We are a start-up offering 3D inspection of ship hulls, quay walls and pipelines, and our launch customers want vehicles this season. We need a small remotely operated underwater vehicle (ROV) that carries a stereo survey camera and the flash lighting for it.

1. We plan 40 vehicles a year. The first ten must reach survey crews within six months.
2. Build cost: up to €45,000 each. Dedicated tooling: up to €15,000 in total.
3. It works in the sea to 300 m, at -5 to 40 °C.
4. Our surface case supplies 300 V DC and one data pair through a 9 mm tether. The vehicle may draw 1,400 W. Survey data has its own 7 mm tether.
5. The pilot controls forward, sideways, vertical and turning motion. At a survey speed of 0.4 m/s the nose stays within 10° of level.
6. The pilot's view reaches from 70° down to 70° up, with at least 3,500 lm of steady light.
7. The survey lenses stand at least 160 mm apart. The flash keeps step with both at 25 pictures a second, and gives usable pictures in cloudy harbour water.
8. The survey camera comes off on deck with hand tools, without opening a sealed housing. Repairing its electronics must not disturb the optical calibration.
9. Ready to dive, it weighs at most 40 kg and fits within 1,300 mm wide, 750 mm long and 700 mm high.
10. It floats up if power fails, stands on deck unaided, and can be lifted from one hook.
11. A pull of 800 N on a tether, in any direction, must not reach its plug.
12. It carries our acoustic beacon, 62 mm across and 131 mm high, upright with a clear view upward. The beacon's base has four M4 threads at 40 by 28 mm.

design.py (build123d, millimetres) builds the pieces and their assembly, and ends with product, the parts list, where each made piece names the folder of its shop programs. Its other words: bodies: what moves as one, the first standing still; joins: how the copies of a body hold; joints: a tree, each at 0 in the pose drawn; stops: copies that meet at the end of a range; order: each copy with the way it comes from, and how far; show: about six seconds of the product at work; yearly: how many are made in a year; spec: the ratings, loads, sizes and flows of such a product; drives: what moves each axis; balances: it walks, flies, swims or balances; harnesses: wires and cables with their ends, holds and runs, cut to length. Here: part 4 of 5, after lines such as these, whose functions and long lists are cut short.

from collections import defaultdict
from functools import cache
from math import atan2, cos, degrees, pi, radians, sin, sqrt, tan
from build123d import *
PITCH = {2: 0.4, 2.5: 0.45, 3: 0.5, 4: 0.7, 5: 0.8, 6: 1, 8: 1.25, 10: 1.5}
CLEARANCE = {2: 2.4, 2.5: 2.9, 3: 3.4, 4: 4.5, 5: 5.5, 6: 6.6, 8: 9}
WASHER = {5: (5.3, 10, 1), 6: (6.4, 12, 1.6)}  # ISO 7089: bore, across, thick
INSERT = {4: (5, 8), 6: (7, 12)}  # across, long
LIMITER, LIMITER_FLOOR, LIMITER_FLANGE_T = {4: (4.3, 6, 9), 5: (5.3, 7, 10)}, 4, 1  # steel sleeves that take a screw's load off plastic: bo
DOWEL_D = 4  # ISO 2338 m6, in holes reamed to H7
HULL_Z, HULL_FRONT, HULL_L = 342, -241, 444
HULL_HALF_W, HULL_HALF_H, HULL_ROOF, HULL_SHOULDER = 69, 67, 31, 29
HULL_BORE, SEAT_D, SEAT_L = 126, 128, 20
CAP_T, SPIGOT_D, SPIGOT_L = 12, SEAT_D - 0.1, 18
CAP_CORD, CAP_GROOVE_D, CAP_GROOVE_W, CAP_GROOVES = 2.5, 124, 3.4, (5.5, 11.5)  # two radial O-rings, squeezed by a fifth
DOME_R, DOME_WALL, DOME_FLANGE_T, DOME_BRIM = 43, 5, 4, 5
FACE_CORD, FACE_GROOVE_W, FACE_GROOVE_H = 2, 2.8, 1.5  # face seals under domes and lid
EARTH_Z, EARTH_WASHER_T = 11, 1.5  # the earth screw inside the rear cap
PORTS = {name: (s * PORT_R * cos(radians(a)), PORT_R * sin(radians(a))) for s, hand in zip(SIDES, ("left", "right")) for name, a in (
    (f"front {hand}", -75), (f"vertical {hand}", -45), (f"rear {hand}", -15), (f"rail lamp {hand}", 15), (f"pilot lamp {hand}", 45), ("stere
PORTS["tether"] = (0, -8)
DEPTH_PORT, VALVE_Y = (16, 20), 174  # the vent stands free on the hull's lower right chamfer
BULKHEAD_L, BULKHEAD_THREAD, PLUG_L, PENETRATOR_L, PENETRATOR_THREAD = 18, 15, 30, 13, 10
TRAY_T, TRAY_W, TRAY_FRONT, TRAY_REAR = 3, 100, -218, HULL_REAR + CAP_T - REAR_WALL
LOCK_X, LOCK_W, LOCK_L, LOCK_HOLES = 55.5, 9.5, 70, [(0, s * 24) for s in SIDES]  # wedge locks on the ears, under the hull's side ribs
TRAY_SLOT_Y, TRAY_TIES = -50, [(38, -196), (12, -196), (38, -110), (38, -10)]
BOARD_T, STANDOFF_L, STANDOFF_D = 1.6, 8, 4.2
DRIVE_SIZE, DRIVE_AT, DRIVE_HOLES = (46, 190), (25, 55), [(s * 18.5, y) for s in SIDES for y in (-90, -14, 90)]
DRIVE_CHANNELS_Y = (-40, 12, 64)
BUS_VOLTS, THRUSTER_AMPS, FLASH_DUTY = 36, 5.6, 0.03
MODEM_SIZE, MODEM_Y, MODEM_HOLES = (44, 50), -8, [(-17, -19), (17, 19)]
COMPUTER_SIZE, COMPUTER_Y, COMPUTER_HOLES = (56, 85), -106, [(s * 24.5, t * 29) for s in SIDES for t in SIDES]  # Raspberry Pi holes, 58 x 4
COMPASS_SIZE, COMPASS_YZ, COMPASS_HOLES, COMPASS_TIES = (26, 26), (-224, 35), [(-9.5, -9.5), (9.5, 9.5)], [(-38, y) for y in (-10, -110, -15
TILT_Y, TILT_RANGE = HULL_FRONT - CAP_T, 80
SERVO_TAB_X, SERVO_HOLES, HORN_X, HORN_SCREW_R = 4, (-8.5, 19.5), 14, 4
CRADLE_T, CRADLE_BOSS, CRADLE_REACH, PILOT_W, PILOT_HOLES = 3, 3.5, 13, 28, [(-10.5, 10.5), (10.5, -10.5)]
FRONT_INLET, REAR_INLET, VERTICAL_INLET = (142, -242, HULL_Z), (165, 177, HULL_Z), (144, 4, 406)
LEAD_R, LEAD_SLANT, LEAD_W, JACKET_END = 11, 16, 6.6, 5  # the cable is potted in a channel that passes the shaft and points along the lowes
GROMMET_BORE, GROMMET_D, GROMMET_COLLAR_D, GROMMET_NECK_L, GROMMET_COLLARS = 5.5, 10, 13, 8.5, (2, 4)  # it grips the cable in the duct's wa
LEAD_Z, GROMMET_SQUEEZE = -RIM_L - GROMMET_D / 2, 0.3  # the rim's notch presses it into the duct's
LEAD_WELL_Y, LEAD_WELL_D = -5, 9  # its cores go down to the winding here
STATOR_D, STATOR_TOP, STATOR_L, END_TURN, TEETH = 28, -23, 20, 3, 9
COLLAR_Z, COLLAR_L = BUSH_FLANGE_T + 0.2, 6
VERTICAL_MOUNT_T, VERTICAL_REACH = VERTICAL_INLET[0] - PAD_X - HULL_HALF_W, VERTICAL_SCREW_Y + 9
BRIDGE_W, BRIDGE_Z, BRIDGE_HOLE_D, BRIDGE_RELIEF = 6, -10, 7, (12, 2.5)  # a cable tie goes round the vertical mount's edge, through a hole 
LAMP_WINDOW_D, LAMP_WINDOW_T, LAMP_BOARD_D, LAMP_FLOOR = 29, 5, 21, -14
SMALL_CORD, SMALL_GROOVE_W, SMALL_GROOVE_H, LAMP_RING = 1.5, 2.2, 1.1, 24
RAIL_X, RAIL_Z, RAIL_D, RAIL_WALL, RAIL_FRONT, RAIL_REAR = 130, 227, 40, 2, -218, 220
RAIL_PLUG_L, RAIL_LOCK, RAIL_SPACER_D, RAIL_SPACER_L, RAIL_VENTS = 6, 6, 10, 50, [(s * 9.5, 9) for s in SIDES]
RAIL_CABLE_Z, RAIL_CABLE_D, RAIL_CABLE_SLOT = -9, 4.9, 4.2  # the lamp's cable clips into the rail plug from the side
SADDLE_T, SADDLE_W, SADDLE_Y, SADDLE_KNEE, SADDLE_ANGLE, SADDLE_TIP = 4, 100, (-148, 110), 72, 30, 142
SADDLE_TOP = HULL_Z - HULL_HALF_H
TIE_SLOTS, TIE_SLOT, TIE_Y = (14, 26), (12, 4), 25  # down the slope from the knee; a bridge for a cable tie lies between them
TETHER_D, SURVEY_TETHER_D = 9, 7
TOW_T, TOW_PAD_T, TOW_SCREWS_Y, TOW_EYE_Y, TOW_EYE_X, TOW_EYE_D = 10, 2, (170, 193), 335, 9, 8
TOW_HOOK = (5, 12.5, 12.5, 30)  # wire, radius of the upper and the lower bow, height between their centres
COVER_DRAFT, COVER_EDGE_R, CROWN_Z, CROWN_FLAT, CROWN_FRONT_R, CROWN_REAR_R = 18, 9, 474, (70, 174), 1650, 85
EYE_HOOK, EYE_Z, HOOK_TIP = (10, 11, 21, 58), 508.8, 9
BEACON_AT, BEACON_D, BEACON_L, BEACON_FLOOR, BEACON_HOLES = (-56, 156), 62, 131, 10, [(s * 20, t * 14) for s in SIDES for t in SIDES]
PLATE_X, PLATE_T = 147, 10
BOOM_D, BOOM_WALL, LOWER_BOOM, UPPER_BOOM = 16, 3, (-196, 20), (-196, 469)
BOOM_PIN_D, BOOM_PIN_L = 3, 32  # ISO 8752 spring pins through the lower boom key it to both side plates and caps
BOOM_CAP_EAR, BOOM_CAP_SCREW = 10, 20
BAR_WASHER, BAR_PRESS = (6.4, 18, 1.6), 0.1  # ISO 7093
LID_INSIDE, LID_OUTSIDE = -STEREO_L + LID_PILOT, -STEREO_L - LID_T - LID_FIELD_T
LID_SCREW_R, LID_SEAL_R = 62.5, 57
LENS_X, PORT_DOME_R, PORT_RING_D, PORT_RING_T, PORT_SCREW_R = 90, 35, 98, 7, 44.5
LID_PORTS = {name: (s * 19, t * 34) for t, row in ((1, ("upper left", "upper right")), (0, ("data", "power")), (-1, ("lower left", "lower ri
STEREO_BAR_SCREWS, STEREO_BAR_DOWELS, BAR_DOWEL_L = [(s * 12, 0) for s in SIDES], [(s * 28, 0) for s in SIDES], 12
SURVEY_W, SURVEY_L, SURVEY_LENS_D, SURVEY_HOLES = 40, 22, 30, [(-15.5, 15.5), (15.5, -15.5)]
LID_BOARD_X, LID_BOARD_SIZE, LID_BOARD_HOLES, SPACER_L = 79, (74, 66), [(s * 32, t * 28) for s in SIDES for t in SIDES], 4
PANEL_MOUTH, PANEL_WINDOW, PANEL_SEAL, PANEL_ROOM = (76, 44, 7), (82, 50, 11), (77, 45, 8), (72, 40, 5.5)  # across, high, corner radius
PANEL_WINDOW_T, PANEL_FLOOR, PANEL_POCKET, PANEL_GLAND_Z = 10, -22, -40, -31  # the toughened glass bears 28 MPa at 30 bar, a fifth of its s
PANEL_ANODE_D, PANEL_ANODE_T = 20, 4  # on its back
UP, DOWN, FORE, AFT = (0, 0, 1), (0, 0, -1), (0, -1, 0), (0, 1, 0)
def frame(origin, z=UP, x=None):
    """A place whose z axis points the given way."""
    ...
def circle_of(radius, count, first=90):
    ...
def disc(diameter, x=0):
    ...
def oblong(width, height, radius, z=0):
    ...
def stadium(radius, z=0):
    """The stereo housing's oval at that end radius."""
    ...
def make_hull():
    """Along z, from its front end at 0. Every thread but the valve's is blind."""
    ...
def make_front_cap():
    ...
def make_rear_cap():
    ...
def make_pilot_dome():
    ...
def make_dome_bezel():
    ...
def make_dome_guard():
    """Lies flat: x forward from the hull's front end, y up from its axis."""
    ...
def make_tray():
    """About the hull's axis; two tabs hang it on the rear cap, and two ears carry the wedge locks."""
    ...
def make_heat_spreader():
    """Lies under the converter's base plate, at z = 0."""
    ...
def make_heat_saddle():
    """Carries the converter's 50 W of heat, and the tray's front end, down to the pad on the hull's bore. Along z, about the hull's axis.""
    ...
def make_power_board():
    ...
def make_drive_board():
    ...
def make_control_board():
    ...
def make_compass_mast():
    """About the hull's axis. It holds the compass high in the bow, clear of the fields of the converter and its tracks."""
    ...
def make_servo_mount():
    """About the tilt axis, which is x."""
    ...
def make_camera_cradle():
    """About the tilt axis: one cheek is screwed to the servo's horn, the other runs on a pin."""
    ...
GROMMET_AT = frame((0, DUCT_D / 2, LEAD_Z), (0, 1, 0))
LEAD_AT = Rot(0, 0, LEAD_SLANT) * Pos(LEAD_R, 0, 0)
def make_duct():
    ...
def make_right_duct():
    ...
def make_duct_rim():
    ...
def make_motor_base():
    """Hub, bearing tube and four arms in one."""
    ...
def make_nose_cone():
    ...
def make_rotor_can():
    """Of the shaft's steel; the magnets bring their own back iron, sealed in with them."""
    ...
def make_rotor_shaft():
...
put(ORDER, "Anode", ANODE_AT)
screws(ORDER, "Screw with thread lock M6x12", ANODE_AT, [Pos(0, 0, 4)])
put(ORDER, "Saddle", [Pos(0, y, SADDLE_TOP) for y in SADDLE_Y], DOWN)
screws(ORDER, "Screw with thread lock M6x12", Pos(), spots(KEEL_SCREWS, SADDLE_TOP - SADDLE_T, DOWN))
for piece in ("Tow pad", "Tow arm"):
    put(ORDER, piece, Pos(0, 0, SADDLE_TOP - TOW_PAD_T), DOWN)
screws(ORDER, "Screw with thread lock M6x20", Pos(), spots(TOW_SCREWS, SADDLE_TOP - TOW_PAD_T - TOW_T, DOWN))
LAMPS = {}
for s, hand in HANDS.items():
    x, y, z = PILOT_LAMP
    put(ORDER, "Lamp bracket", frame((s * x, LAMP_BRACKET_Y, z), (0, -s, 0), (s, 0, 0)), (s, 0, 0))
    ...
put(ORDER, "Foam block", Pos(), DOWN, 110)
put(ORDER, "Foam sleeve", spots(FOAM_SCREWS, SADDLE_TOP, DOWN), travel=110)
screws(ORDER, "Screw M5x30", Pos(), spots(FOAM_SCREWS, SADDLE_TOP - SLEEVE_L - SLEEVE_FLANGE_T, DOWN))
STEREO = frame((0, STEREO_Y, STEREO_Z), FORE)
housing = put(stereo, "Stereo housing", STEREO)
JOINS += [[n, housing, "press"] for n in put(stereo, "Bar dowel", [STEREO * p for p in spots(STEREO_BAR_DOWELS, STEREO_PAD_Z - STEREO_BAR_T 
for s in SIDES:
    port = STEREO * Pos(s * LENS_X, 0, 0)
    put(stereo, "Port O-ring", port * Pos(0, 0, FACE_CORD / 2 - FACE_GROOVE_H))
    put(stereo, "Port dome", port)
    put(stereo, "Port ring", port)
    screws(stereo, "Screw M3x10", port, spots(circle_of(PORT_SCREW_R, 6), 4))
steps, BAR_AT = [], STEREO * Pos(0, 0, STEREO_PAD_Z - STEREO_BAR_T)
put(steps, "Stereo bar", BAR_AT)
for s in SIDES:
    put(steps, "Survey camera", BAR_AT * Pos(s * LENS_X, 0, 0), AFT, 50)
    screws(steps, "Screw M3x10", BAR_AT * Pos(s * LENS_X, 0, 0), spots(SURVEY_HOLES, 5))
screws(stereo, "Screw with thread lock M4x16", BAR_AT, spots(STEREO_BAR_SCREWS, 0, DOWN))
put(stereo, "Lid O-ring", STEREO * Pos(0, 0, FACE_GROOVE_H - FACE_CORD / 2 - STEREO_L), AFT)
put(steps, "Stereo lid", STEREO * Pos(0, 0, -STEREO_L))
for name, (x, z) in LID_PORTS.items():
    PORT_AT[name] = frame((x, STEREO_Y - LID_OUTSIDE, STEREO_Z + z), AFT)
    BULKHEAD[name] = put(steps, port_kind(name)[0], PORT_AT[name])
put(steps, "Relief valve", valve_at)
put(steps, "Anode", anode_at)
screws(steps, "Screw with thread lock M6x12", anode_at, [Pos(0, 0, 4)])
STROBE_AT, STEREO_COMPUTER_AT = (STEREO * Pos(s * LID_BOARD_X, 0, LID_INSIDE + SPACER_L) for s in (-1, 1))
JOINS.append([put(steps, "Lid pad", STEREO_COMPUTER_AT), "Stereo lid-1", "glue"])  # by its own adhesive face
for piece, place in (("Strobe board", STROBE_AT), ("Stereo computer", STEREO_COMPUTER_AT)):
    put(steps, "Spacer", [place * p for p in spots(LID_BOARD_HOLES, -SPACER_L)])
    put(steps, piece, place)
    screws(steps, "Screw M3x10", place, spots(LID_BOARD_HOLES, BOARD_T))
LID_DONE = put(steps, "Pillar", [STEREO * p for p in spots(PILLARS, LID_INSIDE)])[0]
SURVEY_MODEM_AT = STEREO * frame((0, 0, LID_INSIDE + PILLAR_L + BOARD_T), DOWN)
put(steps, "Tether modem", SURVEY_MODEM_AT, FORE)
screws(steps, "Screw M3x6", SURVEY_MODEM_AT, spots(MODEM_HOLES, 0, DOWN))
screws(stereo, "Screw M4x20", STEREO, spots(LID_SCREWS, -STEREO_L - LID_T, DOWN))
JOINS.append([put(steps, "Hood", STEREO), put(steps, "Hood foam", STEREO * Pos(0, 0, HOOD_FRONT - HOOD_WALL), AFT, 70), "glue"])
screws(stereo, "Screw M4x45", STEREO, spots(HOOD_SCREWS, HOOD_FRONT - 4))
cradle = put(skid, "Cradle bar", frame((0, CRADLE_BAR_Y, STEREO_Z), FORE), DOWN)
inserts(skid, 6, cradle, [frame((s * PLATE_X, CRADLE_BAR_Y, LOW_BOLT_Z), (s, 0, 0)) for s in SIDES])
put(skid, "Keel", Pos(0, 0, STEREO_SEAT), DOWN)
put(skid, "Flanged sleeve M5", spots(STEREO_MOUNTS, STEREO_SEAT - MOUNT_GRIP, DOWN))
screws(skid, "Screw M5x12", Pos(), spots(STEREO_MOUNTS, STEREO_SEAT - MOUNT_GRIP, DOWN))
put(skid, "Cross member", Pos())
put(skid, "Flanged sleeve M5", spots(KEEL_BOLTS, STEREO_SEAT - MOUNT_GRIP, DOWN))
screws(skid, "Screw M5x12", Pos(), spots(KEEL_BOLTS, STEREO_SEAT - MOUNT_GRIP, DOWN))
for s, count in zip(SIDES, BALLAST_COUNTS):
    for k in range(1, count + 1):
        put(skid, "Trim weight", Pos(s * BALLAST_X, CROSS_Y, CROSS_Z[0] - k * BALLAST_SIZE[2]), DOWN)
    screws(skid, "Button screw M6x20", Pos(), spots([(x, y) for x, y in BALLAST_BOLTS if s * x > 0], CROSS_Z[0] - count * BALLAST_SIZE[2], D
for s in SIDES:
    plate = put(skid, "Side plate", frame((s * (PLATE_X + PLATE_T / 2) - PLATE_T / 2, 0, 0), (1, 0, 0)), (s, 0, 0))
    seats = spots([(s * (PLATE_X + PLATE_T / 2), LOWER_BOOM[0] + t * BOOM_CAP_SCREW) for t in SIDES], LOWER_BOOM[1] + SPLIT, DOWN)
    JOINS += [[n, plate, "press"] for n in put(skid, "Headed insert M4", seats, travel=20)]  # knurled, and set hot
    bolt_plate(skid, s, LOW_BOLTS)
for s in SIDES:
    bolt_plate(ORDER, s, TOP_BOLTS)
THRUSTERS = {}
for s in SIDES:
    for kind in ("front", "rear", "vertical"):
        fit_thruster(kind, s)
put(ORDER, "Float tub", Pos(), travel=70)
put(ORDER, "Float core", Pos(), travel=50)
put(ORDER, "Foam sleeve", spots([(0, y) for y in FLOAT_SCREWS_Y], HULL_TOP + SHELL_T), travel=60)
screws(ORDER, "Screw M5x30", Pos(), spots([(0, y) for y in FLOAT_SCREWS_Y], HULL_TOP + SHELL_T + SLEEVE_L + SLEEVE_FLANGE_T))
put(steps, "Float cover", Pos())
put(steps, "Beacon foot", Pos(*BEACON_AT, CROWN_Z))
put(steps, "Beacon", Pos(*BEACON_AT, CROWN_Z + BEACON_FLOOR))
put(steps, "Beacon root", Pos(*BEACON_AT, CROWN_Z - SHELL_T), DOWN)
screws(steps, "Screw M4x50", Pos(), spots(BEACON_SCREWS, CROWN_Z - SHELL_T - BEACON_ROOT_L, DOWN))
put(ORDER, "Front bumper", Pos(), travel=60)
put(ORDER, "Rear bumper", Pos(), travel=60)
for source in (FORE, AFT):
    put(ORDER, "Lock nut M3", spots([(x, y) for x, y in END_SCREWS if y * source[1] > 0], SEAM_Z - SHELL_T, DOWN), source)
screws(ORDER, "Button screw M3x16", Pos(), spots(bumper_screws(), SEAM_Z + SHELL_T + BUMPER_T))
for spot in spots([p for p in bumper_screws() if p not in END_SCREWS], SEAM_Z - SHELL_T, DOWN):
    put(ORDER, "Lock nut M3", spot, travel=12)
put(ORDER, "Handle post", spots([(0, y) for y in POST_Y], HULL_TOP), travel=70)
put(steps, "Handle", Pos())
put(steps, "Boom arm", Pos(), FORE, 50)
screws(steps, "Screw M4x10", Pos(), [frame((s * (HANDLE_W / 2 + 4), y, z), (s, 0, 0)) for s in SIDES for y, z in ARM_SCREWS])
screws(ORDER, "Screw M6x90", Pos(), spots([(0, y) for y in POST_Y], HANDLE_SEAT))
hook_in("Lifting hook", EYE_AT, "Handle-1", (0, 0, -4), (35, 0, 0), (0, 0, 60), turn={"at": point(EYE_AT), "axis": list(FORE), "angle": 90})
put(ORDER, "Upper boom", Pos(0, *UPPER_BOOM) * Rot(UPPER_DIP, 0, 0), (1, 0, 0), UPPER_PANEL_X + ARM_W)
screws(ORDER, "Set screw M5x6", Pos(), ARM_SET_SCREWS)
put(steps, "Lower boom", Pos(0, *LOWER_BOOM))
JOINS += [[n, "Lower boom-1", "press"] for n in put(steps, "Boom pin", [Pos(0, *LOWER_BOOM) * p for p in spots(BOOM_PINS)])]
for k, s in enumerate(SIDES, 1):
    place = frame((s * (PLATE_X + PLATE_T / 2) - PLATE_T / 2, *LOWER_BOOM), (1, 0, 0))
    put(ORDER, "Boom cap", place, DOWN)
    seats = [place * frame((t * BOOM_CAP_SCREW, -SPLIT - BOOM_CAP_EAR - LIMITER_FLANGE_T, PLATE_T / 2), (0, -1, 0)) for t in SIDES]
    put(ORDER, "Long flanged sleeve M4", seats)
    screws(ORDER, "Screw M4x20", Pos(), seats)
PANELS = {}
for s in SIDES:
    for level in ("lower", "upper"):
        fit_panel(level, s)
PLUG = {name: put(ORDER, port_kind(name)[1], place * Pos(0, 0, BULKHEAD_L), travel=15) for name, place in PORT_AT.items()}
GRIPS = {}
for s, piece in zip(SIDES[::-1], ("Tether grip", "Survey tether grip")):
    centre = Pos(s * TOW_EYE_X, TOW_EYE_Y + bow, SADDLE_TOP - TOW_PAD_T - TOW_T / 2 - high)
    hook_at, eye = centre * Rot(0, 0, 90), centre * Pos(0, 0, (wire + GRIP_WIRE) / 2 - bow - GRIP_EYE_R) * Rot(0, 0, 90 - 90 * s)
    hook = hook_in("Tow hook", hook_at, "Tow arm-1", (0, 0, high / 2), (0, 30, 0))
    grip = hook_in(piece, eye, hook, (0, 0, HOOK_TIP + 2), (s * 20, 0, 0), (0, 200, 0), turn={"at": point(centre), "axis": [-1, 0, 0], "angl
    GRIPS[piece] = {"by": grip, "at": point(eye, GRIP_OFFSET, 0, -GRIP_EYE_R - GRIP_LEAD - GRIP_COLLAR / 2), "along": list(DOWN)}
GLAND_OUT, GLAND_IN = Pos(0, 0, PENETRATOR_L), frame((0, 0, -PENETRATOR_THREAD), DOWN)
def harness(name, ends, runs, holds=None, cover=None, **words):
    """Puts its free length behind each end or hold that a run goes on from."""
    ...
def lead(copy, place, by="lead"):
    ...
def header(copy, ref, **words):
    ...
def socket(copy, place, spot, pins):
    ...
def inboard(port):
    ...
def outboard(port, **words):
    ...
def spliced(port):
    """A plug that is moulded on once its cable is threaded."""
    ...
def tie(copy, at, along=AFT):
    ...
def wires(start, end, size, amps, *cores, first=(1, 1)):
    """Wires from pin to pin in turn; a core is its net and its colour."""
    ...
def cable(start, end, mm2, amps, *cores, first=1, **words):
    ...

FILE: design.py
def motor_ends(kind, hand):
    """The cable's own cores are threaded through the base and soldered to the winding. Epoxy then fills channel and well, over 13 mm of the jacket"""
    place, coils, base, _ = THRUSTERS[f"{kind} {hand}"]
    return {f"{kind} winding": {**lead(coils, place * LEAD_AT * frame((-1, LEAD_WELL_Y, STATOR_TOP + END_TURN), UP, AFT), "solder"), "pitch": 2.2, "after": coils},
            kind: {"on": base, "by": "strip", "at": point(place * LEAD_AT, 0, JACKET_END, LEAD_Z), "along": way(place * LEAD_AT, 0, 1, 0)}}


def duct_hold(kind, hand):
    """The grommet takes a tug on the cable into the duct, before it reaches the potting."""
    place, _, _, grommet = THRUSTERS[f"{kind} {hand}"]
    return {"by": grommet, "at": point(place * GROMMET_AT, z=-GROMMET_NECK_L / 2), "along": way(place * GROMMET_AT)}


def motor_leads(kind):
    return wires(f"{kind} winding", kind, "0.75 mm2", THRUSTER_AMPS, *PHASES[kind])


def hull(x, y, z):
    """A point about the hull's axis."""
    return x, y, HULL_Z + z


# ---- In the hull
CONTROL, POWER, IN_HULL = "Control board-1", "Power board-1", {"after": TRAY_DONE}
PHASES = {kind: [f"U{n} blue", f"V{n} violet", f"W{n} white"] for n, kind in enumerate(("front", "vertical", "rear"), 1)}
FLASH_CORES, DATA_CORES = ("FLASH+ red", "FLASH- black"), ("TD+ orange", "TD- white", "RD+ violet", "RD- grey")
LAMP_CORES, BEACON_CORES = ("LAMP+ red", "LAMP- black"), ("+12V_BEACON red", "GND black", "BEACON_TX white", "BEACON_RX violet")
LINE_CORES, SENSOR_CORES = ("LINE_A white", "LINE_B violet"), ("+3V3 red", "SCL violet", "SDA white", "GND black")
for k, (s, hand) in enumerate(HANDS.items(), 1):
    drive = f"Drive board-{k}"
    for n, (kind, y, z) in enumerate(zip(PHASES, DRIVE_CHANNELS_Y, (-48, -38, -30)), 3):
        x, port_z = PORTS[f"{kind} {hand}"]
        harness(f"Phases {kind} {hand}", {"drive": header(drive, f"J{n}", fitted_in_place=True), "port": inboard(f"{kind} {hand}")},
                [["drive", hull(10 if s > 0 else z * -0.7 - 59, DRIVE_AT[1] + y + 24, z), hull(x, 180, port_z), "port"]], cover="twisted",
                wires=wires("drive", "port", "AWG18", THRUSTER_AMPS, *PHASES[kind]), **IN_HULL)
    harness(f"Bus {hand}", {"bus": header(POWER, f"J{1 + k}"), "drive": header(drive, "J1")},
            [["bus", hull(s * 20, -50, -49), "drive"]], wires=wires("bus", "drive", "AWG12", 3 * THRUSTER_AMPS, "GND black", f"+36V_{hand.upper()}>+36V red"), **IN_HULL)
    harness(f"Throttles {hand}", {"control": header(CONTROL, f"J{9 + k}"), "drive": header(drive, "J2")},
            [["control", hull(s * 20, 156, 22), hull(s * 14, 165, 0), hull(s * 18, 156, -22), "drive"]], cover="twisted",
            wires=wires("control", "drive", "AWG28", 0.01, *(f"PWM_{hand[0].upper()}{n}>PWM{n} {c}" for n, c in enumerate(("white", "yellow", "orange"), 1)), "GND black", "GND black"), **IN_HULL)
    fused = f"+36V_LAMPS{k}>{LAMP_CORES[0]}", LAMP_CORES[1]
    harness(f"Lamp leads {hand}", {"control": header(CONTROL, f"J{2 + k}"), "rail": inboard(f"rail lamp {hand}"), "pilot": inboard(f"pilot lamp {hand}")},
            [["control", hull(s * 27, 132, 33), "fork"], ["fork", "rail"], ["fork", "pilot"]], {"fork": {"at": list(hull(s * 34, 160, 31)), "along": list(AFT)}},
            wires=wires("control", "rail", "AWG24", 0.4, *fused) + wires("control", "pilot", "AWG24", 0.4, *fused, first=(3, 1)), **IN_HULL)
harness("Tether leads", {"port": inboard("tether"), "converter": header(POWER, "J1", fitted_in_place=True), "modem": socket("Tether modem-1", MODEM_AT, MODEM_SOCKETS["line"], 3),
                         "earth": {"on": "Earth screw-1", "by": "ring M4", "at": point(EARTH_AT), "out": list(UP), "row": list(FORE), "after": "Earth screw-1"}},
        [["port", hull(-2, 170, -20), hull(-4, 100, -27), hull(0, -20, -36), hull(0, -60, -52), hull(-24, -100, -46), hull(-35, -122, -43), "converter"],
         ["port", hull(-3, 176, -10), hull(-4, 164, 0), hull(-2, 150, 36), hull(-4, 30, 32), "modem"],
         ["port", hull(4, 186, -2), hull(5, 187, 19), hull(2, 193, 30), "earth"]], cover="sleeve",
        wires=wires("port", "converter", "AWG20 600 V", 5, "+300V red", "0V_TETHER blue") + wires("port", "modem", "AWG26 600 V", 0.05, *LINE_CORES, first=(3, 1))
        + wires("port", "earth", "AWG18", 0, "PE green-yellow", first=(5, 1)), **IN_HULL)
harness("Control feed", {"bus": header(POWER, "J4"), "control": header(CONTROL, "J1")},
        [["bus", hull(0, -56, -38), hull(-4, TRAY_SLOT_Y, 2), hull(-28, -25, 28), hull(-28, 22, 40), "control"]], cover="twisted", wires=wires("bus", "control", "AWG18", 4, "GND black", "+36V_CONTROL>+36V_IN red"), **IN_HULL)
harness("Stereo feed", {"control": header(CONTROL, "J2"), "port": inboard("stereo")}, [["control", hull(-22, 130, 43), hull(10, 175, 44), "port"]], cover="twisted",
        wires=wires("control", "port", "AWG20", 1, "+36V_STEREO red", "GND black"), **IN_HULL)
harness("Beacon leads", {"control": header(CONTROL, "J5"), "port": inboard("beacon")}, [["control", hull(-13, 150, 36), "port"]], cover="twisted",
        wires=wires("control", "port", "AWG26", 0.5, *BEACON_CORES), **IN_HULL)
harness("Depth leads", {"control": header(CONTROL, "J6"), "sensor": lead("Depth sensor-1", TAIL_END * frame((*DEPTH_PORT, CAP_T - BULKHEAD_THREAD), DOWN))},
        [["control", hull(-10, 160, 27), "sensor"]], cover="twisted", wires=wires("control", "sensor", "AWG28", 0.01, *SENSOR_CORES), **IN_HULL)
harness("Compass leads", {"control": header(CONTROL, "J13"), "compass": socket("Compass-1", COMPASS_AT, COMPASS_SOCKETS["link"], 4)},
        [["control", hull(-8, 26, 30), hull(-34, 16, 14), "t0", "t1", "t2", hull(-34, -174, 18), hull(-10, -186, 30), hull(2, -204, 38), "compass"]], {f"t{k}": tie("Tray-1", hull(x, y, TRAY_T + 1), FORE) for k, (x, y) in enumerate(COMPASS_TIES)}, "twisted",
        wires=wires("control", "compass", "AWG28", 0.01, *SENSOR_CORES), **IN_HULL)
harness("Leak probe", {"control": header(CONTROL, "J12"), "tip": {"by": "open", "at": list(hull(0, 166, -58)), "out": list(UP)}},
        [["control", hull(6, 156, 24), hull(5, 166, 0), "tip"]], cover="bonded", wires=wires("control", "tip", "AWG24", 0.001, "LEAK yellow", "GND black"), **IN_HULL)
harness("Modem feed", {"control": header(CONTROL, "J9"), "modem": socket("Tether modem-1", MODEM_AT, MODEM_SOCKETS["supply"], 2)},
        [["control", hull(-16, 20, 27), "modem"]], cover="twisted", wires=wires("control", "modem", "AWG26", 0.25, "+12V red", "GND black"), **IN_HULL)
harness("Ethernet", {"modem": socket("Tether modem-1", MODEM_AT, MODEM_SOCKETS["net"], 4), "computer": socket("Pilot computer-1", COMPUTER_AT, COMPUTER_SOCKETS["net"], 4)},
        [["modem", hull(-4, -51, 30), "computer"]], cover="twisted", wires=wires("modem", "computer", "AWG28", 0.02, *DATA_CORES), **IN_HULL)
harness("Computer link", {"control": header(CONTROL, "J8"), "computer": socket("Pilot computer-1", COMPUTER_AT, COMPUTER_SOCKETS["link"], 6)},
        [["control", hull(18, 22, 28), hull(14, -56, 28), "computer"]], cover="twisted",
        wires=wires("control", "computer", "AWG26", 0.7, "+5V red", "+5V red", "TX white", "RX violet", "GND black", "GND black"), **IN_HULL)
CAMERA_TIE, *SERVO_TIES = (tie("Tray-1", hull(x, y, TRAY_T + 1)) for x, y in TRAY_TIES)
harness("Servo lead", {"servo": lead("Tilt servo-1", TILT * frame((9, 14, 0), (1, 0, 0), UP)), "control": header(CONTROL, "J7")},
        [["servo", hull(14, -222, 4), "t0", hull(36, -160, 4), "t1", "t2", hull(34, 26, 25), "control"]], {f"t{k}": held for k, held in enumerate(SERVO_TIES)}, "twisted",
        wires=wires("servo", "control", "AWG28", 0.4, "TILT orange", "+5V red", "GND brown"), **IN_HULL)
harness("Pilot video", {"camera": lead("Pilot camera-1", PILOT_AT * frame((PILOT_W / 2, 0, 4.5), (1, 0, 0)), "JST SH 4"), "computer": socket("Pilot computer-1", COMPUTER_AT, COMPUTER_SOCKETS["camera"], 4)},
        [["camera", hull(26, TILT_Y - 8, 0), hull(27, TILT_Y + 20, 4), "tray", hull(22, -166, 22), "computer"]], {"tray": CAMERA_TIE}, "twisted",
        wires=wires("camera", "computer", "AWG30", 0.2, "VBUS red", "D- white", "D+ violet", "GND black"), **IN_HULL)

# ---- In the stereo housing, the lamps and the panels
STROBE, VISION, SURVEY_MODEM = "Strobe board-1", "Stereo computer-1", "Tether modem-2"
ON_LID, ON_MODEM, ON_BAR = ({"after": step, "cover": "twisted"} for step in (LID_DONE, SURVEY_MODEM, "@stereo pair"))
for n, (name, rise) in enumerate((("upper left", 34), ("upper right", 26), ("lower right", 26), ("lower left", 34)), 1):
    x, y = LID_PORTS[name]
    harness(f"Flash leads {name}", {"strobe": header(STROBE, f"J{n + 2}"), "port": inboard(name)},
            [["strobe", point(STEREO, x / 2 - 27, y * (0.7 if x > 0 else 0.5), LID_INSIDE + rise), "port"]], wires=wires("strobe", "port", "AWG24", 0.3, f"FLASH{n}+ red", f"FLASH{n}- black"), **ON_LID)
harness("Strobe feed", {"port": inboard("power"), "strobe": header(STROBE, "J1")}, [["port", point(STEREO, -28, 6, LID_INSIDE + 34), point(STEREO, -55, 26, LID_INSIDE + 42), "strobe"]],
        wires=wires("port", "strobe", "AWG20", 1, "+36V_STEREO>+36V_IN red", "GND black"), **ON_LID)
harness("Vision feed", {"strobe": header(STROBE, "J2"), "vision": socket(VISION, STEREO_COMPUTER_AT, STEREO_SOCKETS["supply"], 4)},
        [["strobe", *(point(STEREO, x, -18, LID_INSIDE + 22) for x in (-45, 30)), "vision"]], wires=wires("strobe", "vision", "AWG26", 0.5, "+36V_PC red", "GND black", "TRIGGER yellow", "GND black"), **ON_LID)
harness("Stereo leak probe", {"vision": socket(VISION, STEREO_COMPUTER_AT, STEREO_SOCKETS["leak"], 2), "tip": {"by": "open", "at": point(STEREO, 72, -50, LID_INSIDE + 24), "out": list(UP)}},
        [["vision", "tip"]], wires=wires("vision", "tip", "AWG28", 0.001, "LEAK yellow", "GND black"), **ON_LID)
harness("Survey line", {"port": inboard("data"), "modem": socket(SURVEY_MODEM, SURVEY_MODEM_AT, MODEM_SOCKETS["line"], 3)}, [["port", "modem"]],
        wires=wires("port", "modem", "AWG26", 0.05, *LINE_CORES, first=(3, 1)), **ON_MODEM)
harness("Vision data", {"modem": socket(SURVEY_MODEM, SURVEY_MODEM_AT, MODEM_SOCKETS["net"], 4), "vision": socket(VISION, STEREO_COMPUTER_AT, STEREO_SOCKETS["net"], 5)}, [["modem", "vision"]],
        wires=wires("modem", "vision", "AWG28", 0.02, *DATA_CORES), **ON_MODEM)
harness("Survey modem feed", {"strobe": header(STROBE, "J8"), "modem": socket(SURVEY_MODEM, SURVEY_MODEM_AT, MODEM_SOCKETS["supply"], 2)},
        [["strobe", point(STEREO, -80, -22, LID_INSIDE + 30), point(STEREO, -30, -8, LID_INSIDE + 34), "modem"]], wires=wires("strobe", "modem", "AWG26", 0.25, "+12V red", "GND black"), **ON_MODEM)
harness("Camera triggers", {"strobe": header(STROBE, "J7"), **{hand: lead(f"Survey camera-{k}", BAR_AT * frame((s * LENS_X, SURVEY_W / 2, -12), (0, 1, 0)), "JST SH 2") for k, (s, hand) in enumerate(HANDS.items(), 1)}},
        [["strobe", point(BAR_AT, -94, 36, -24), "right"], ["strobe", *(point(BAR_AT, x, 34, -16) for x in (-70, 0, 76)), "left"]],
        wires=[wire for hand, pin in (("right", 1), ("left", 3)) for wire in wires("strobe", hand, "AWG28", 0.01, "TRIGGER yellow", "GND black", first=(pin, 1))], **ON_BAR)
for k, (s, hand) in enumerate(HANDS.items(), 1):
    bends = [(60, 12, -8), (62, 28, -26)] if s > 0 else [(-50, -14, -6), (-22, -31, -6), (30, -32, -6), (62, -27, -24)]
    harness(f"Survey video {hand}", {"camera": lead(f"Survey camera-{k}", BAR_AT * frame((s * (LENS_X - SURVEY_W / 2), -6, -8), (-s, 0, 0)), "JST SH 15"),
                                     "vision": socket(VISION, STEREO_COMPUTER_AT, STEREO_SOCKETS[hand], 15)},
            [["camera", *(point(BAR_AT, *p) for p in bends), "vision"]], cables=[{"kind": "MIPI camera cable, two lanes", "d": 2.5, "from": "camera", "to": "vision", "amps": 0.6}], after="@stereo pair")
for name, (place, leds, gland, gland_at) in {**LAMPS, **PANELS}.items():
    harness(f"Tails {name}", {"board": header(leds, "J1", out=way(place, z=-1), after=leds), "gland": lead(gland, gland_at * GLAND_IN)}, [["board", "gland"]],
            wires=wires("board", "gland", "AWG22", 0.4, *(LAMP_CORES[::-1] if name in LAMPS else FLASH_CORES)), after=gland)

# ---- In the water
THIN, THICK = 5, 5.7  # across a lamp's or panel's cable, and a thruster's
for k, (s, hand) in enumerate(HANDS.items(), 1):
    def side(*points):
        return [(s * x, y, z) for x, y, z in points]

    glands = {name.rpartition(" ")[0]: lead(gland, at * GLAND_OUT, "mould") for name, (_, _, gland, at) in {**LAMPS, **PANELS}.items() if name.endswith(hand)}
    plate, plate_x = f"Side plate-{k}", s * (PLATE_X - THIN / 2)
    ends = {**{name: end for kind in PHASES for name, end in motor_ends(kind, hand).items()}, "lamp": glands["pilot lamp"], "panel": glands["upper"],
            **{f"{n} plug": outboard(f"{n} {hand}") for n in (*PHASES, "pilot lamp", "upper")}}
    runs = [*([f"{kind} winding", kind] for kind in PHASES), *([kind, f"{kind} duct"] for kind in PHASES),
            ["front duct", *side((140, -223, 268), (116, -196, 268), (98, -168, 274)), "fore"], ["fore", *side((86, -162, 300), (87, -165, 372)), "lamp"],
            ["fore", *side((104, -166, 300), (114, -172, 366), (140, -166, 388), (172, -168, 398), (204, -180, 416)), "panel"], ["fore", "loop", "fork"],
            ["loop", *side((114, -38, 280), (112, 6, 276), (99, 34, 235), (100, 38, 190)), "strut", *side((125, 2, 84), (80, 30, 90), (40, 28, 134)), "upper plug"],
            ["fork", "aft"], ["fork", *side((93, -28, 280), (94, -54, 298)), "mount", *side((102, -70, 368), (122, -82, 388), (140, -72, 395)), "vertical duct"],
            ["aft", *side((88, 175, 262), (68, 204, 262)), "stern"],
            ["rear duct", *side((153, 177, 264), (134, 174, 253)), "rail", *side((100, 226, 248), (74, 210, 254)), "stern"],
            # Behind the stern tie the cables rise between the two rear jets
            ["stern", *side((42, 268, 268), (28, 288, 283)), "front plug"], ["stern", *side((35, 286, 290)), "vertical plug"], ["stern", *side((32, 294, 300)), "rear plug"],
            ["stern", *side((27, 302, 308), (24, 294, 355)), "pilot lamp plug"]]
    holds = {**{held: tie(f"Saddle-{n}", point(Pos(0, y + TIE_Y, SADDLE_TOP) * on_slope(s, sum(TIE_SLOTS) / 2, 7.5))) for n, (held, y) in enumerate(zip(("fore", "aft"), SADDLE_Y), 1)},
             **{fork: {"at": [s * 93, y, 278], "along": list(AFT)} for fork, y in (("loop", -80), ("fork", 30))}, "strut": tie(plate, (plate_x, 16, 121), (0, -0.35, -0.94)),
             **{f"{kind} duct": duct_hold(kind, hand) for kind in PHASES},
             "mount": tie(f"Vertical mount-{k}", hull(s * (HULL_HALF_W + VERTICAL_MOUNT_T + THICK / 2), VERTICAL_INLET[1] - VERTICAL_REACH + BRIDGE_W / 2, BRIDGE_Z), UP),
             "rail": tie(f"Rail-{k}", (s * (RAIL_X - 11), 203, RAIL_Z + 20)), "stern": tie("Tow arm-1", (s * 48, 237, SADDLE_TOP - TOW_PAD_T - TOW_T / 2), (-s * 0.31, 0.95, 0))}
    cables = [*(cable(kind, f"{kind} plug", 0.75, THRUSTER_AMPS, *PHASES[kind]) for kind in PHASES), cable("lamp", "pilot lamp plug", 0.5, 0.4, *LAMP_CORES),
              cable("panel", "upper plug", 0.5, 0.3, *FLASH_CORES)]
    if s > 0:
        ends |= {"stereo plug": outboard("stereo"), "lid": outboard("power")}
        runs += [["stern", (17, 305, 305), (13, 298, 365), "stereo plug"], ["lid", (-12, 30, 114), (36, 160, 160), (54, 190, 236), "stern"]]
        cables.append(cable("stereo plug", "lid", 0.75, 1, "+36V_STEREO red", "GND black"))
    harness(f"Side loom {hand}", ends, runs, holds, wires=[wire for kind in PHASES for wire in motor_leads(kind)], cables=cables)
    harness(f"Rail lamp cable {hand}", {"lamp": glands["rail lamp"], "plug": outboard(f"rail lamp {hand}")},
            [["lamp", *((s * (RAIL_X + 7), y, RAIL_Z - 5) for y in sorted(RAIL_BOLTS_Y)), "end", *side((100, 256, 226), (50, 250, 246)), "stern", *side((28, 312, 290), (38, 300, 338)), "plug"]],
            {"end": {"by": f"Rail plug-{k}", "at": [s * RAIL_X, RAIL_REAR, RAIL_Z + RAIL_CABLE_Z], "along": list(AFT)},
             "stern": tie("Tow arm-1", (s * 24, 272, SADDLE_TOP - TOW_PAD_T - TOW_T - THIN / 2))}, cables=[cable("lamp", "plug", 0.5, 0.4, *LAMP_CORES)])
    harness(f"Lower panel cable {hand}", {"panel": glands["lower"], "plug": outboard(f"lower {hand}")},
            [["panel", *side((410, -190, 56), (335, -195, 38)), "boom", *side((205, -185, 44), (162, -146, 70), (141, -112, 70)), "plate", *side((122, 0, 62), (60, 25, 76)), "plug"]],
            {"boom": tie("Lower boom-1", (s * 270, LOWER_BOOM[0], LOWER_BOOM[1] + (BOOM_D + THIN) / 2), (-s, 0, 0)), "plate": tie(plate, (plate_x, -55, 58))},
            cables=[cable("panel", "plug", 0.5, 0.3, *FLASH_CORES)])
harness("Beacon cable", {"beacon": lead("Beacon-1", frame((*BEACON_AT, CROWN_Z + BEACON_FLOOR), DOWN), "mould"), "plug": spliced("beacon")},
        [["beacon", (-66, 154, 410), (-72, 180, 384), (-64, 270, 392), (-38, 300, 392), "plug"]], cables=[cable("beacon", "plug", 0.5, 0.5, *BEACON_CORES)])
# Both tethers go on to the surface, and have a twisted data pair and an aramid braid under the jacket
# Each hangs in a grip that swings into line with the pull, and runs slack from there to its plug
SURFACE = {name: {"by": "open", "at": [*grip["at"][:2], 6], "out": list(UP)} for name, grip in GRIPS.items()}
harness("Tether", {"plug": outboard("tether"), "surface": SURFACE["Tether grip"]}, [["plug", (-6, 308, 326), (-38, 330, 286), (-58, 340, 245), (-30, 347, 205), "grip", "surface"]], {"grip": GRIPS["Tether grip"]},
        cables=[cable("plug", "surface", 1.0, 5, "+300V red", "0V_TETHER blue", *LINE_CORES, "PE green-yellow", d=TETHER_D)])
harness("Survey tether", {"plug": outboard("data"), "surface": SURFACE["Survey tether grip"]},  # its spare length lies in a coil inside the left plate
        [["plug", (50, 20, 98), (122, 58, 74), (138, 100, 86), "coil", (138, 112, 162), (134, 72, 168), (130, 42, 130), (124, 54, 90), (122, 94, 80), (126, 120, 112),
          "strut", (120, 200, 192), (84, 280, 222), (40, 338, 226), "grip", "surface"]],
        {"grip": GRIPS["Survey tether grip"], **{held: tie("Side plate-1", (PLATE_X - SURVEY_TETHER_D / 2, y, z), (0, 0.45, 0.89)) for held, y, z in (("coil", 116, 122), ("strut", 143, 150))}},
        cables=[cable("plug", "surface", 0.5, 0.05, *LINE_CORES, first=3, d=SURVEY_TETHER_D)])


def copies(piece, shape):
    return [place * shape for place in PLACES[piece]]


if __name__ == "__main__":
    assembly = Compound(children=[
        *copies("Hull", make_hull()),  # Hull
        *copies("Front cap", make_front_cap()),  # Front cap
        *copies("Rear cap", make_rear_cap()),  # Rear cap
        *copies("Pilot dome", make_pilot_dome()),  # Pilot dome
        *copies("Dome bezel", make_dome_bezel()),  # Dome bezel
        *copies("Dome guard", make_dome_guard()),  # Dome guard
        *copies("Tray", make_tray()),  # Tray
        *copies("Heat spreader", make_heat_spreader()),  # Heat spreader
        *copies("Heat saddle", make_heat_saddle()),  # Heat saddle
        *copies("Power board", make_power_board()),  # Power board
        *copies("Drive board", make_drive_board()),  # Drive board
        *copies("Control board", make_control_board()),  # Control board
        *copies("Compass mast", make_compass_mast()),  # Compass mast
        *copies("Servo mount", make_servo_mount()),  # Servo mount
        *copies("Camera cradle", make_camera_cradle()),  # Camera cradle
        *copies("Duct", make_duct()),  # Duct
        *copies("Right duct", make_right_duct()),  # Right duct
        *copies("Duct rim", make_duct_rim()),  # Duct rim
        *copies("Motor base", make_motor_base()),  # Motor base
        *copies("Nose cone", make_nose_cone()),  # Nose cone
        *copies("Rotor can", make_rotor_can()),  # Rotor can
        *copies("Rotor shaft", make_rotor_shaft()),  # Rotor shaft
        *copies("Right-hand propeller", make_right_hand_propeller()),  # Right-hand propeller
        *copies("Left-hand propeller", make_left_hand_propeller()),  # Left-hand propeller
        *copies("Front bracket", make_front_bracket()),  # Front bracket
        *copies("Rear bracket", make_rear_bracket()),  # Rear bracket
        *copies("Vertical mount", make_vertical_mount()),  # Vertical mount
        *copies("Lamp body", make_lamp_body()),  # Lamp body
        *copies("Lamp bezel", make_lamp_bezel()),  # Lamp bezel
        *copies("Lamp board", make_lamp_board()),  # Lamp board

        *copies("Lamp bracket", make_lamp_bracket()),  # Lamp bracket
        *copies("Saddle", make_saddle()),  # Saddle
        *copies("Rail", make_rail()),  # Rail
        *copies("Rail plug", make_rail_plug()),  # Rail plug
        *copies("Tow arm", make_tow_arm()),  # Tow arm
        *copies("Tow pad", make_tow_pad()),  # Tow pad
        *copies("Float cover", make_float_cover()),  # Float cover
        *copies("Float tub", make_float_tub()),  # Float tub
        *copies("Float core", make_float_core()),  # Float core
        *copies("Front bumper", make_front_bumper()),  # Front bumper
        *copies("Rear bumper", make_rear_bumper()),  # Rear bumper
        *copies("Foam sleeve", make_foam_sleeve()),  # Foam sleeve
        *copies("Handle post", make_handle_post()),  # Handle post
        *copies("Handle", make_handle()),  # Handle
        *copies("Boom arm", make_boom_arm()),  # Boom arm
        *copies("Beacon foot", make_beacon_foot()),  # Beacon foot
        *copies("Beacon root", make_beacon_root()),  # Beacon root
        *copies("Side plate", make_side_plate()),  # Side plate
        *copies("Boom cap", make_boom_cap()),  # Boom cap
        *copies("Rail bar", make_rail_bar()),  # Rail bar
        *copies("Right rail bar", make_right_rail_bar()),  # Right rail bar
        *copies("Keel", make_keel()),  # Keel
        *copies("Foam block", make_foam_block()),  # Foam block
        *copies("Cradle bar", make_cradle_bar()),  # Cradle bar
        *copies("Cross member", make_cross_member()),  # Cross member
        *copies("Trim weight", make_trim_weight()),  # Trim weight
        *copies("Lower boom", make_lower_boom()),  # Lower boom
        *copies("Upper boom", make_upper_boom()),  # Upper boom
        *copies("Stereo housing", make_stereo_housing()),  # Stereo housing
        *copies("Stereo lid", make_stereo_lid()),  # Stereo lid
        *copies("Port dome", make_port_dome()),  # Port dome
        *copies("Port ring", make_port_ring()),  # Port ring
        *copies("Stereo bar", make_stereo_bar()),  # Stereo bar
        *copies("Hood", make_hood()),  # Hood
        *copies("Hood foam", make_hood_foam()),  # Hood foam
        *copies("Strobe board", make_strobe_board()),  # Strobe board
        *copies("Panel body", make_panel_body()),  # Panel body
        *copies("Panel bezel", make_panel_bezel()),  # Panel bezel
        *copies("Reflector", make_reflector()),  # Reflector
        *copies("Panel board", make_panel_board()),  # Panel board
        *copies("Panel clamp", make_panel_clamp()),  # Panel clamp
        *copies("Thruster stator", stator()),  # Thruster stator
        *copies("Thruster magnets", magnet_ring()),  # Thruster magnets
        *copies("Sleeve bearing", flanged_bush()),  # Sleeve bearing
        *copies("Shaft collar", shaft_collar()),  # Shaft collar
        *copies("Propeller nut with thread lock", dome_nut()),  # Propeller nut with thread lock
        *copies("Guide screw", guide_screw()),  # Guide screw
        *copies("Boom plug", tube_plug()),  # Boom plug
        *copies("Tilt servo", servo_case()),  # Tilt servo
        *copies("Tilt servo horn", servo_horn()),  # Tilt servo horn
        *copies("Tilt pin", dowel_pin(8)),  # Tilt pin
        *copies("Bar dowel", dowel_pin(BAR_DOWEL_L)),  # Bar dowel
        *copies("Boom pin", spring_pin()),  # Boom pin
        *copies("Cable grommet", cable_grommet()),  # Cable grommet
        *copies("Pilot camera", pilot_camera()),  # Pilot camera
        *copies("Survey camera", survey_camera()),  # Survey camera
        *copies("Bus converter", converter()),  # Bus converter
        *copies("Tether modem", module(MODEM_SIZE, MODEM_HOLES, 3, MODEM_SOCKETS, (18, 18, 6, 6))),  # Tether modem
        *copies("Pilot computer", module(COMPUTER_SIZE, COMPUTER_HOLES, 2.5, COMPUTER_SOCKETS, (40, 48, 12, 0))),  # Pilot computer
        *copies("Stereo computer", module(LID_BOARD_SIZE, LID_BOARD_HOLES, 3, STEREO_SOCKETS, (50, 40, 14, 9))),  # Stereo computer
        *copies("Beacon", beacon()),  # Beacon
        *copies("Anode", anode()),  # Anode
        *copies("Panel anode", ring(CLEARANCE[4], PANEL_ANODE_D, PANEL_ANODE_T)),  # Panel anode
        *copies("Compass", module(COMPASS_SIZE, COMPASS_HOLES, 3, COMPASS_SOCKETS, (10, 8, 5, 0))),  # Compass
        *copies("Wedge lock", wedge_lock()),  # Wedge lock
        *copies("Lamp window", pane(disc(LAMP_WINDOW_D), LAMP_WINDOW_T)),  # Lamp window
        *copies("Panel window", pane(oblong(*PANEL_WINDOW), PANEL_WINDOW_T)),  # Panel window
        *copies("Lifting hook", snap_hook(*EYE_HOOK)),  # Lifting hook
        *copies("Tow hook", snap_hook(*TOW_HOOK)),  # Tow hook
        *copies("Tether grip", cable_grip(TETHER_D)),  # Tether grip
        *copies("Survey tether grip", cable_grip(SURVEY_TETHER_D)),  # Survey tether grip
        *copies("Bulkhead connector", port_fitting(BULKHEAD_THREAD, 16, 12, BULKHEAD_L)),  # Bulkhead connector
        *copies("Cable plug", cable_plug()),  # Cable plug
        *copies("Thruster connector", port_fitting(BULKHEAD_THREAD, 16, 12, BULKHEAD_L)),  # Thruster connector
        *copies("Thruster plug", cable_plug()),  # Thruster plug
        *copies("Signal connector", port_fitting(BULKHEAD_THREAD, 16, 12, BULKHEAD_L)),  # Signal connector
        *copies("Signal plug", cable_plug()),  # Signal plug
        *copies("Penetrator", port_fitting(PENETRATOR_THREAD, 14, 11, PENETRATOR_L)),  # Penetrator
        *copies("Depth sensor", port_fitting(BULKHEAD_THREAD, 16, 14, 10)),  # Depth sensor
        *copies("Relief valve", port_fitting(BULKHEAD_THREAD, 16, 15, 16)),  # Relief valve
        *copies("Tether connector", port_fitting(BULKHEAD_THREAD, 16, 12, BULKHEAD_L)),  # Tether connector
        *copies("Tether plug", cable_plug()),  # Tether plug
        *copies("Earth screw", cap_screw(4, 8)),  # Earth screw
        *copies("Earth lock washer", ring(4.3, 8, EARTH_WASHER_T)),  # Earth lock washer
        *copies("Heat pad", heat_pad()),  # Heat pad
        *copies("Lid pad", lid_pad()),  # Lid pad
        *copies("Rail spacer", ring(6.4, RAIL_SPACER_D, RAIL_SPACER_L)),  # Rail spacer
        *copies("Cap O-ring", o_ring((CAP_GROOVE_D + SEAT_D) / 2 - CAP_CORD, CAP_CORD)),  # Cap O-ring
        *copies("Dome O-ring", o_ring(2 * DOME_R - FACE_CORD, FACE_CORD)),  # Dome O-ring
        *copies("Port O-ring", o_ring(2 * PORT_DOME_R - FACE_CORD, FACE_CORD)),  # Port O-ring
        *copies("Lamp O-ring", o_ring(LAMP_RING, SMALL_CORD)),  # Lamp O-ring
        *copies("Lid O-ring", laid_o_ring(stadium(LID_SEAL_R), FACE_CORD)),  # Lid O-ring
        *copies("Panel O-ring", laid_o_ring(oblong(*PANEL_SEAL), SMALL_CORD)),  # Panel O-ring
        *copies("Pillar", pillar()),  # Pillar
        *copies("Spacer", ring(3.2, 6, SPACER_L)),  # Spacer
        *copies("Standoff M3", ring(3, STANDOFF_D, STANDOFF_L)),  # Standoff M3
        *copies("Standoff M2.5", ring(2.5, STANDOFF_D, STANDOFF_L)),  # Standoff M2.5
        *copies("Insert M3", ring(3, 4, -6)),  # Insert M3
        *copies("Insert M4", ring(4, INSERT[4][0], -INSERT[4][1])),  # Insert M4
        *copies("Insert M6", ring(6, INSERT[6][0], -INSERT[6][1])),  # Insert M6
        *copies("Headed insert M4", headed_insert()),  # Headed insert M4
        *copies("Long flanged sleeve M4", limiter(4, BOOM_CAP_EAR + LIMITER_FLANGE_T)),  # Long flanged sleeve M4
        *copies("Flanged sleeve M4", limiter(4)),  # Flanged sleeve M4
        *copies("Flanged sleeve M5", limiter(5)),  # Flanged sleeve M5
        *copies("Lock nut M3", lock_nut(3)),  # Lock nut M3
        *copies("Lock nut M6", lock_nut(6)),  # Lock nut M6
        *copies("Washer M5", ring(*WASHER[5])),  # Washer M5
        *copies("Washer M6", ring(*WASHER[6])),  # Washer M6
        *copies("Large washer M6", ring(*BAR_WASHER)),  # Large washer M6
        *copies("Screw M2x6", cap_screw(2, 6)),  # Screw M2x6
        *copies("Screw M2.5x6", cap_screw(2.5, 6)),  # Screw M2.5x6
        *copies("Screw M2.5x10", cap_screw(2.5, 10)),  # Screw M2.5x10
        *copies("Screw M3x6", cap_screw(3, 6)),  # Screw M3x6
        *copies("Screw M3x10", cap_screw(3, 10)),  # Screw M3x10
        *copies("Screw M3x25", cap_screw(3, 25)),  # Screw M3x25
        *copies("Screw M3x35", cap_screw(3, 35)),  # Screw M3x35
        *copies("Screw M4x10", cap_screw(4, 10)),  # Screw M4x10
        *copies("Screw with thread lock M4x12", cap_screw(4, 12)),  # Screw with thread lock M4x12
        *copies("Screw with thread lock M4x16", cap_screw(4, 16)),  # Screw with thread lock M4x16
        *copies("Screw M4x20", cap_screw(4, 20)),  # Screw M4x20
        *copies("Screw M4x45", cap_screw(4, 45)),  # Screw M4x45
        *copies("Screw M4x50", cap_screw(4, 50)),  # Screw M4x50
        *copies("Screw M5x12", cap_screw(5, 12)),  # Screw M5x12
        *copies("Screw M5x20", cap_screw(5, 20)),  # Screw M5x20
        *copies("Screw M5x30", cap_screw(5, 30)),  # Screw M5x30
        *copies("Screw with thread lock M6x12", cap_screw(6, 12)),  # Screw with thread lock M6x12
        *copies("Screw with thread lock M6x20", cap_screw(6, 20)),  # Screw with thread lock M6x20
        *copies("Screw M6x65", cap_screw(6, 65)),  # Screw M6x65
        *copies("Screw M6x90", cap_screw(6, 90)),  # Screw M6x90
        *copies("Button screw M3x16", button_screw(3, 16)),  # Button screw M3x16
        *copies("Button screw with thread lock M4x8", button_screw(4, 8)),  # Button screw with thread lock M4x8
        *copies("Button screw with thread lock M4x10", button_screw(4, 10)),  # Button screw with thread lock M4x10
        *copies("Button screw M4x16", button_screw(4, 16)),  # Button screw M4x16
        *copies("Button screw M5x30", button_screw(5, 30)),  # Button screw M5x30
        *copies("Button screw M6x20", button_screw(6, 20)),  # Button screw M6x20
        *copies("Button screw M6x25", button_screw(6, 25)),  # Button screw M6x25
        *copies("Countersunk screw M3x16", countersunk_screw(16)),  # Countersunk screw M3x16
        *copies("Duct screw M3x16", countersunk_screw(16)),  # Duct screw M3x16
        *copies("Set screw with thread lock M3x3", set_screw(3, 3)),  # Set screw with thread lock M3x3
        *copies("Set screw M5x6", set_screw(5, 6)),  # Set screw M5x6
        *copies("Tapping screw 2.2x9.5", tapping_screw()),  # Tapping screw 2.2x9.5
    ])

AL, SHEET, A4, POM = "aluminium 6061-T6", "aluminium 5052-H32", "stainless steel 316", "acetal (POM)"
BLACK, PLASTIC, YELLOW, BEIGE = "#17171a anodised", "#1c1c1e plastic", "#f2a81d plastic", "#c4b283 paint"
MADE = {
    "Hull": (AL, BLACK),
    "Front cap": (AL, BLACK),
    "Rear cap": (AL, BLACK),
    "Pilot dome": ("acrylic", "clear"),
    "Dome bezel": (AL, BLACK),
    "Dome guard": (POM, PLASTIC),
    "Tray": (SHEET, "aluminium"),
    "Heat spreader": (AL, "aluminium"),
    "Heat saddle": (AL, "aluminium"),
    "Power board": ("FR4", "green plastic"),
    "Drive board": ("FR4", "green plastic"),
    "Control board": ("FR4", "green plastic"),
    "Compass mast": ("PA12", PLASTIC),
    "Servo mount": ("PA12", PLASTIC),
    "Camera cradle": ("PA12", PLASTIC),
    "Duct": ("ABS", PLASTIC),
    "Right duct": ("ABS", PLASTIC),
    "Duct rim": (AL, "aluminium"),
    "Motor base": (AL, BLACK),
    "Nose cone": ("PA12", PLASTIC),
    "Rotor can": (A4, "stainless steel"),
    "Rotor shaft": (A4, "stainless steel"),
    "Right-hand propeller": ("PA12", PLASTIC),
    "Left-hand propeller": ("PA12", PLASTIC),
    "Front bracket": (SHEET, BLACK),
    "Rear bracket": (SHEET, BLACK),
    "Vertical mount": ("HDPE", PLASTIC),
    "Lamp body": (AL, BLACK),
    "Lamp bezel": (AL, "aluminium"),
    "Lamp board": ("FR4", "white plastic"),
    "Lamp bracket": (AL, BLACK),
    "Saddle": (SHEET, BLACK),
    "Rail": (AL, BLACK),
    "Rail plug": (POM, PLASTIC),
    "Tow arm": (A4, "stainless steel"),
    "Tow pad": (POM, PLASTIC),
    "Float cover": ("ASA", YELLOW),
    "Float tub": ("ASA", YELLOW),
    "Float core": ("foam", BEIGE),
    "Front bumper": ("HDPE", PLASTIC),
    "Rear bumper": ("HDPE", PLASTIC),
    "Foam sleeve": (AL, BLACK),
    "Handle post": (AL, BLACK),
    "Handle": (AL, BLACK),
    "Boom arm": (AL, BLACK),
    "Beacon foot": (POM, PLASTIC),
    "Beacon root": ("HDPE", PLASTIC),
    "Side plate": ("HDPE", PLASTIC),
    "Boom cap": (POM, PLASTIC),
    "Rail bar": ("HDPE", PLASTIC),
    "Right rail bar": ("HDPE", PLASTIC),
    "Keel": (POM, PLASTIC),
    "Foam block": ("foam", BEIGE),
    "Cradle bar": (POM, PLASTIC),
    "Cross member": (A4, "stainless steel"),
    "Trim weight": (A4, "stainless steel"),
    "Lower boom": (AL, BLACK),
    "Upper boom": (AL, BLACK),
    "Stereo housing": (AL, BLACK),
    "Stereo lid": (AL, BLACK),
    "Port dome": ("acrylic", "clear"),
    "Port ring": (AL, BLACK),
    "Stereo bar": (AL, BLACK),
    "Hood": ("PA12", PLASTIC),
    "Hood foam": ("foam", BEIGE),
    "Strobe board": ("FR4", "green plastic"),
    "Panel body": (AL, BLACK),
    "Panel bezel": (AL, BLACK),
    "Reflector": (AL, "aluminium"),
    "Panel board": ("FR4", "#dcc23a plastic"),
    "Panel clamp": (AL, BLACK),
}
STANDARDS = {"Screw": "ISO4762", "Button screw": "ISO7380", "Countersunk screw": "ISO10642", "Set screw": "ISO4026", "Tapping screw": "TAPPING"}
MOTOR = "frameless outrunner brushless motor 2820, 36 V 200 W, sensorless, nine teeth potted in epoxy, twelve magnets and their back iron encapsulated in epoxy"
SERVO = "micro servo 5 V 0.3 N m, metal gears 250:1, potentiometer, 180 degrees"
STAINLESS, NITRILE = {"material": A4, "finish": "stainless steel"}, {"material": "rubber NBR", "finish": "black rubber"}


def thread(male, size, start, end, pitch=None):
    return {"male": male, "d": size, "pitch": pitch or PITCH[size], "from": list(start), "to": list(end)}


def port_thread(length):
    return thread(True, 10, (0, 0, 0), (0, 0, -length))


def spin(ahead=0, turn=0, heave=0):
    """Degrees of each propeller for a mix of the three motions."""
    return {f"{kind} {hand} propeller": heave if kind == "vertical" else ahead + s * turn for s, hand in HANDS.items() for kind in ("front", "rear", "vertical")}


SOCKET_THREADS = [port_thread(BULKHEAD_THREAD), thread(True, 12, (0, 0, BULKHEAD_L), (0, 0, BULKHEAD_L - 11), 1)]
SLEEVE_THREADS = [thread(False, 12, (0, 0, -9), (0, 0, 0), 1)]
product = {
    "name": "Remotely operated underwater vehicle (ROV) with stereo survey skid",
    "yearly": 40,
    "pieces": {
        **{name: {"folder": name.lower().replace(" ", "_").replace("-", "_"), "material": material, "finish": finish} for name, (material, finish) in MADE.items()},
        # Screws in metal threads are all set with thread lock, also those whose names don't say so
        **{name: {"bought": f"{STANDARDS[kind]} {size}", **STAINLESS} for name in PLACES for kind, _, size in [name.replace(" with thread lock", "").rpartition(" ")] if kind in STANDARDS},
        "Thruster stator": {"bought": MOTOR, "material": "electrical steel M270-35A", "finish": "copper", "grams": 78},
        "Thruster magnets": {"bought": MOTOR, "material": "neodymium", "finish": "dark grey paint", "grams": 46},
        "Sleeve bearing": {"bought": "flanged polymer plain bearing 5 x 7 x 8 for use under water", "material": "PPS-GF40", "finish": "grey plastic", "grams": 0.4},
        "Shaft collar": {"bought": "shaft collar DIN 705 A 5", **STAINLESS, "grams": 2.6, "threads": [thread(False, 3, (5, 0, COLLAR_L / 2), (2.5, 0, COLLAR_L / 2))]},
        "Propeller nut with thread lock": {"bought": "DIN1587 M5", **STAINLESS},
        "Guide screw": {"bought": "set screw with dog point ISO 4028 M5 x 8", **STAINLESS, "grams": 0.7, "threads": [thread(True, 5, (0, 0, 0), (0, 0, -5))]},
        "Boom plug": {"bought": "push-in end plug for tube 16 x 3", "material": "HDPE", "finish": PLASTIC, "grams": 0.8},
        "Tilt servo": {"bought": SERVO, "material": "ABS", "finish": PLASTIC, "grams": 12},
        "Tilt servo horn": {"bought": SERVO, "material": AL, "finish": "aluminium", "grams": 2,
                            "threads": [thread(False, 2, (x, y, 0), (x, y, -3.5)) for x, y in circle_of(HORN_SCREW_R, 2)]},
        "Tilt pin": {"bought": "ISO2338 4x8", **STAINLESS},
        "Bar dowel": {"bought": f"ISO2338 {DOWEL_D}x{BAR_DOWEL_L}", **STAINLESS},
        "Boom pin": {"bought": f"slotted spring pin ISO 8752 {BOOM_PIN_D} x {BOOM_PIN_L}", **STAINLESS, "grams": 1.1},
        "Cable grommet": {"bought": "slit rubber cable grommet, bore 5.5, for a hole of 10 in a wall of 8.5", "material": "rubber CR", "finish": "black rubber", "grams": 1.1},
        "Pilot camera": {"bought": "low-light USB board camera 1080p with M12 lens, 5 V 1 W", "material": "ABS", "finish": PLASTIC, "grams": 14},
        "Survey camera": {"bought": "global-shutter camera 8 MP with C-mount lens, MIPI, trigger input, 3.3 V 2 W", "material": AL, "finish": BLACK, "grams": 140,
                          "threads": [thread(False, 3, (x, y, 0), (x, y, -7)) for x, y in SURVEY_HOLES]},
        "Bus converter": {"bought": "isolated DC-DC bus converter, full brick, 300 V to 36 V 1500 W, current limit, solder pins", "material": AL, "finish": "aluminium", "grams": 230},
        "Tether modem": {"bought": "two-wire Ethernet modem board 12 V 3 W", "material": "FR4", "finish": "blue plastic", "grams": 22},
        "Pilot computer": {"bought": "compute module on a carrier board with heat sink, 5 V 6 W", "material": "FR4", "finish": "green plastic", "grams": 75},
        "Stereo computer": {"bought": "vision computer with storage and inertial sensor on a carrier board, 12 to 48 V 15 W", "material": "FR4", "finish": "green plastic", "grams": 130},
        "Beacon": {"bought": "USBL acoustic beacon 12 V 6 W, 300 m, with cable", "material": POM, "finish": PLASTIC, "grams": 600,
                   "threads": [thread(False, 4, (x, y, 0), (x, y, 10)) for x, y in BEACON_HOLES]},
        "Anode": {"bought": "sacrificial zinc anode 50 x 17 x 10", "material": "zinc", "finish": "zinc", "grams": 52},
        "Panel anode": {"bought": "sacrificial zinc anode, disc 20 x 4", "material": "zinc", "finish": "zinc", "grams": 8.5},
        "Compass": {"bought": "three-axis magnetometer board, I2C 3.3 V", "material": "FR4", "finish": "blue plastic", "grams": 4},
        "Wedge lock": {"bought": "card wedge lock 9.5 x 70, 1.5 mm of lift, two M3", "material": AL, "finish": BLACK, "grams": 18,
                       "threads": [thread(False, 3, (x, y, 0), (x, y, 4)) for x, y in LOCK_HOLES]},
        "Lamp window": {"bought": "toughened borosilicate glass disc 29 x 5, ground to 0.05, frosted in the middle", "material": "glass", "finish": "#dfe2e4 plastic", "grams": 7.4},
        "Panel window": {"bought": "toughened borosilicate sight glass 82 x 50 x 10, ground to 0.05", "material": "glass", "finish": "clear", "grams": 89},
        "Lifting hook": {"bought": "asymmetric snap hook 10 x 100 with sprung wire gate, working load 350 kg", **STAINLESS, "grams": 116},
        "Tow hook": {"bought": "oval snap hook 5 x 60 with sprung wire gate, working load 120 kg", **STAINLESS, "grams": 21},
        "Tether grip": {"bought": "wire mesh cable grip with offset eye, for 8 to 10 mm, working load 2 kN", **STAINLESS, "grams": 22},
        "Survey tether grip": {"bought": "wire mesh cable grip with offset eye, for 6 to 8 mm, working load 1.5 kN", **STAINLESS, "grams": 18},
        # Connectors, penetrators, sensor and valve are drawn in one with the O-ring under their hexagon
        **{name: {"bought": f"wet-mate bulkhead socket M10, {pins} pins 300 V 10 A, with O-ring and leads", **STAINLESS, "grams": 24, "threads": SOCKET_THREADS}
           for pins, name in enumerate(("Bulkhead connector", "Thruster connector", "Signal connector"), 2)},
        **{name: {"bought": f"wet-mate keyed cable plug, {pins} pins, moulded, with locking sleeve", "material": POM, "finish": PLASTIC, "grams": 12, "threads": SLEEVE_THREADS}
           for pins, name in enumerate(("Cable plug", "Thruster plug", "Signal plug"), 2)},
        "Penetrator": {"bought": "potted cable penetrator M10 with O-ring, anodised aluminium", "material": AL, "finish": "aluminium", "grams": 4.5, "threads": [port_thread(PENETRATOR_THREAD)]},
        "Depth sensor": {"bought": "depth and temperature sensor 50 bar, I2C 3.3 V, M10 with O-ring", **STAINLESS, "grams": 18, "threads": [port_thread(BULKHEAD_THREAD)]},
        "Relief valve": {"bought": "pressure relief and vacuum test vent M10 with O-ring", **STAINLESS, "grams": 22, "threads": [port_thread(BULKHEAD_THREAD)]},
        "Tether connector": {"bought": "wet-mate bulkhead socket M10, 5 pins 600 V 10 A, earth pin leading, with O-ring and leads", **STAINLESS, "grams": 24, "threads": SOCKET_THREADS},
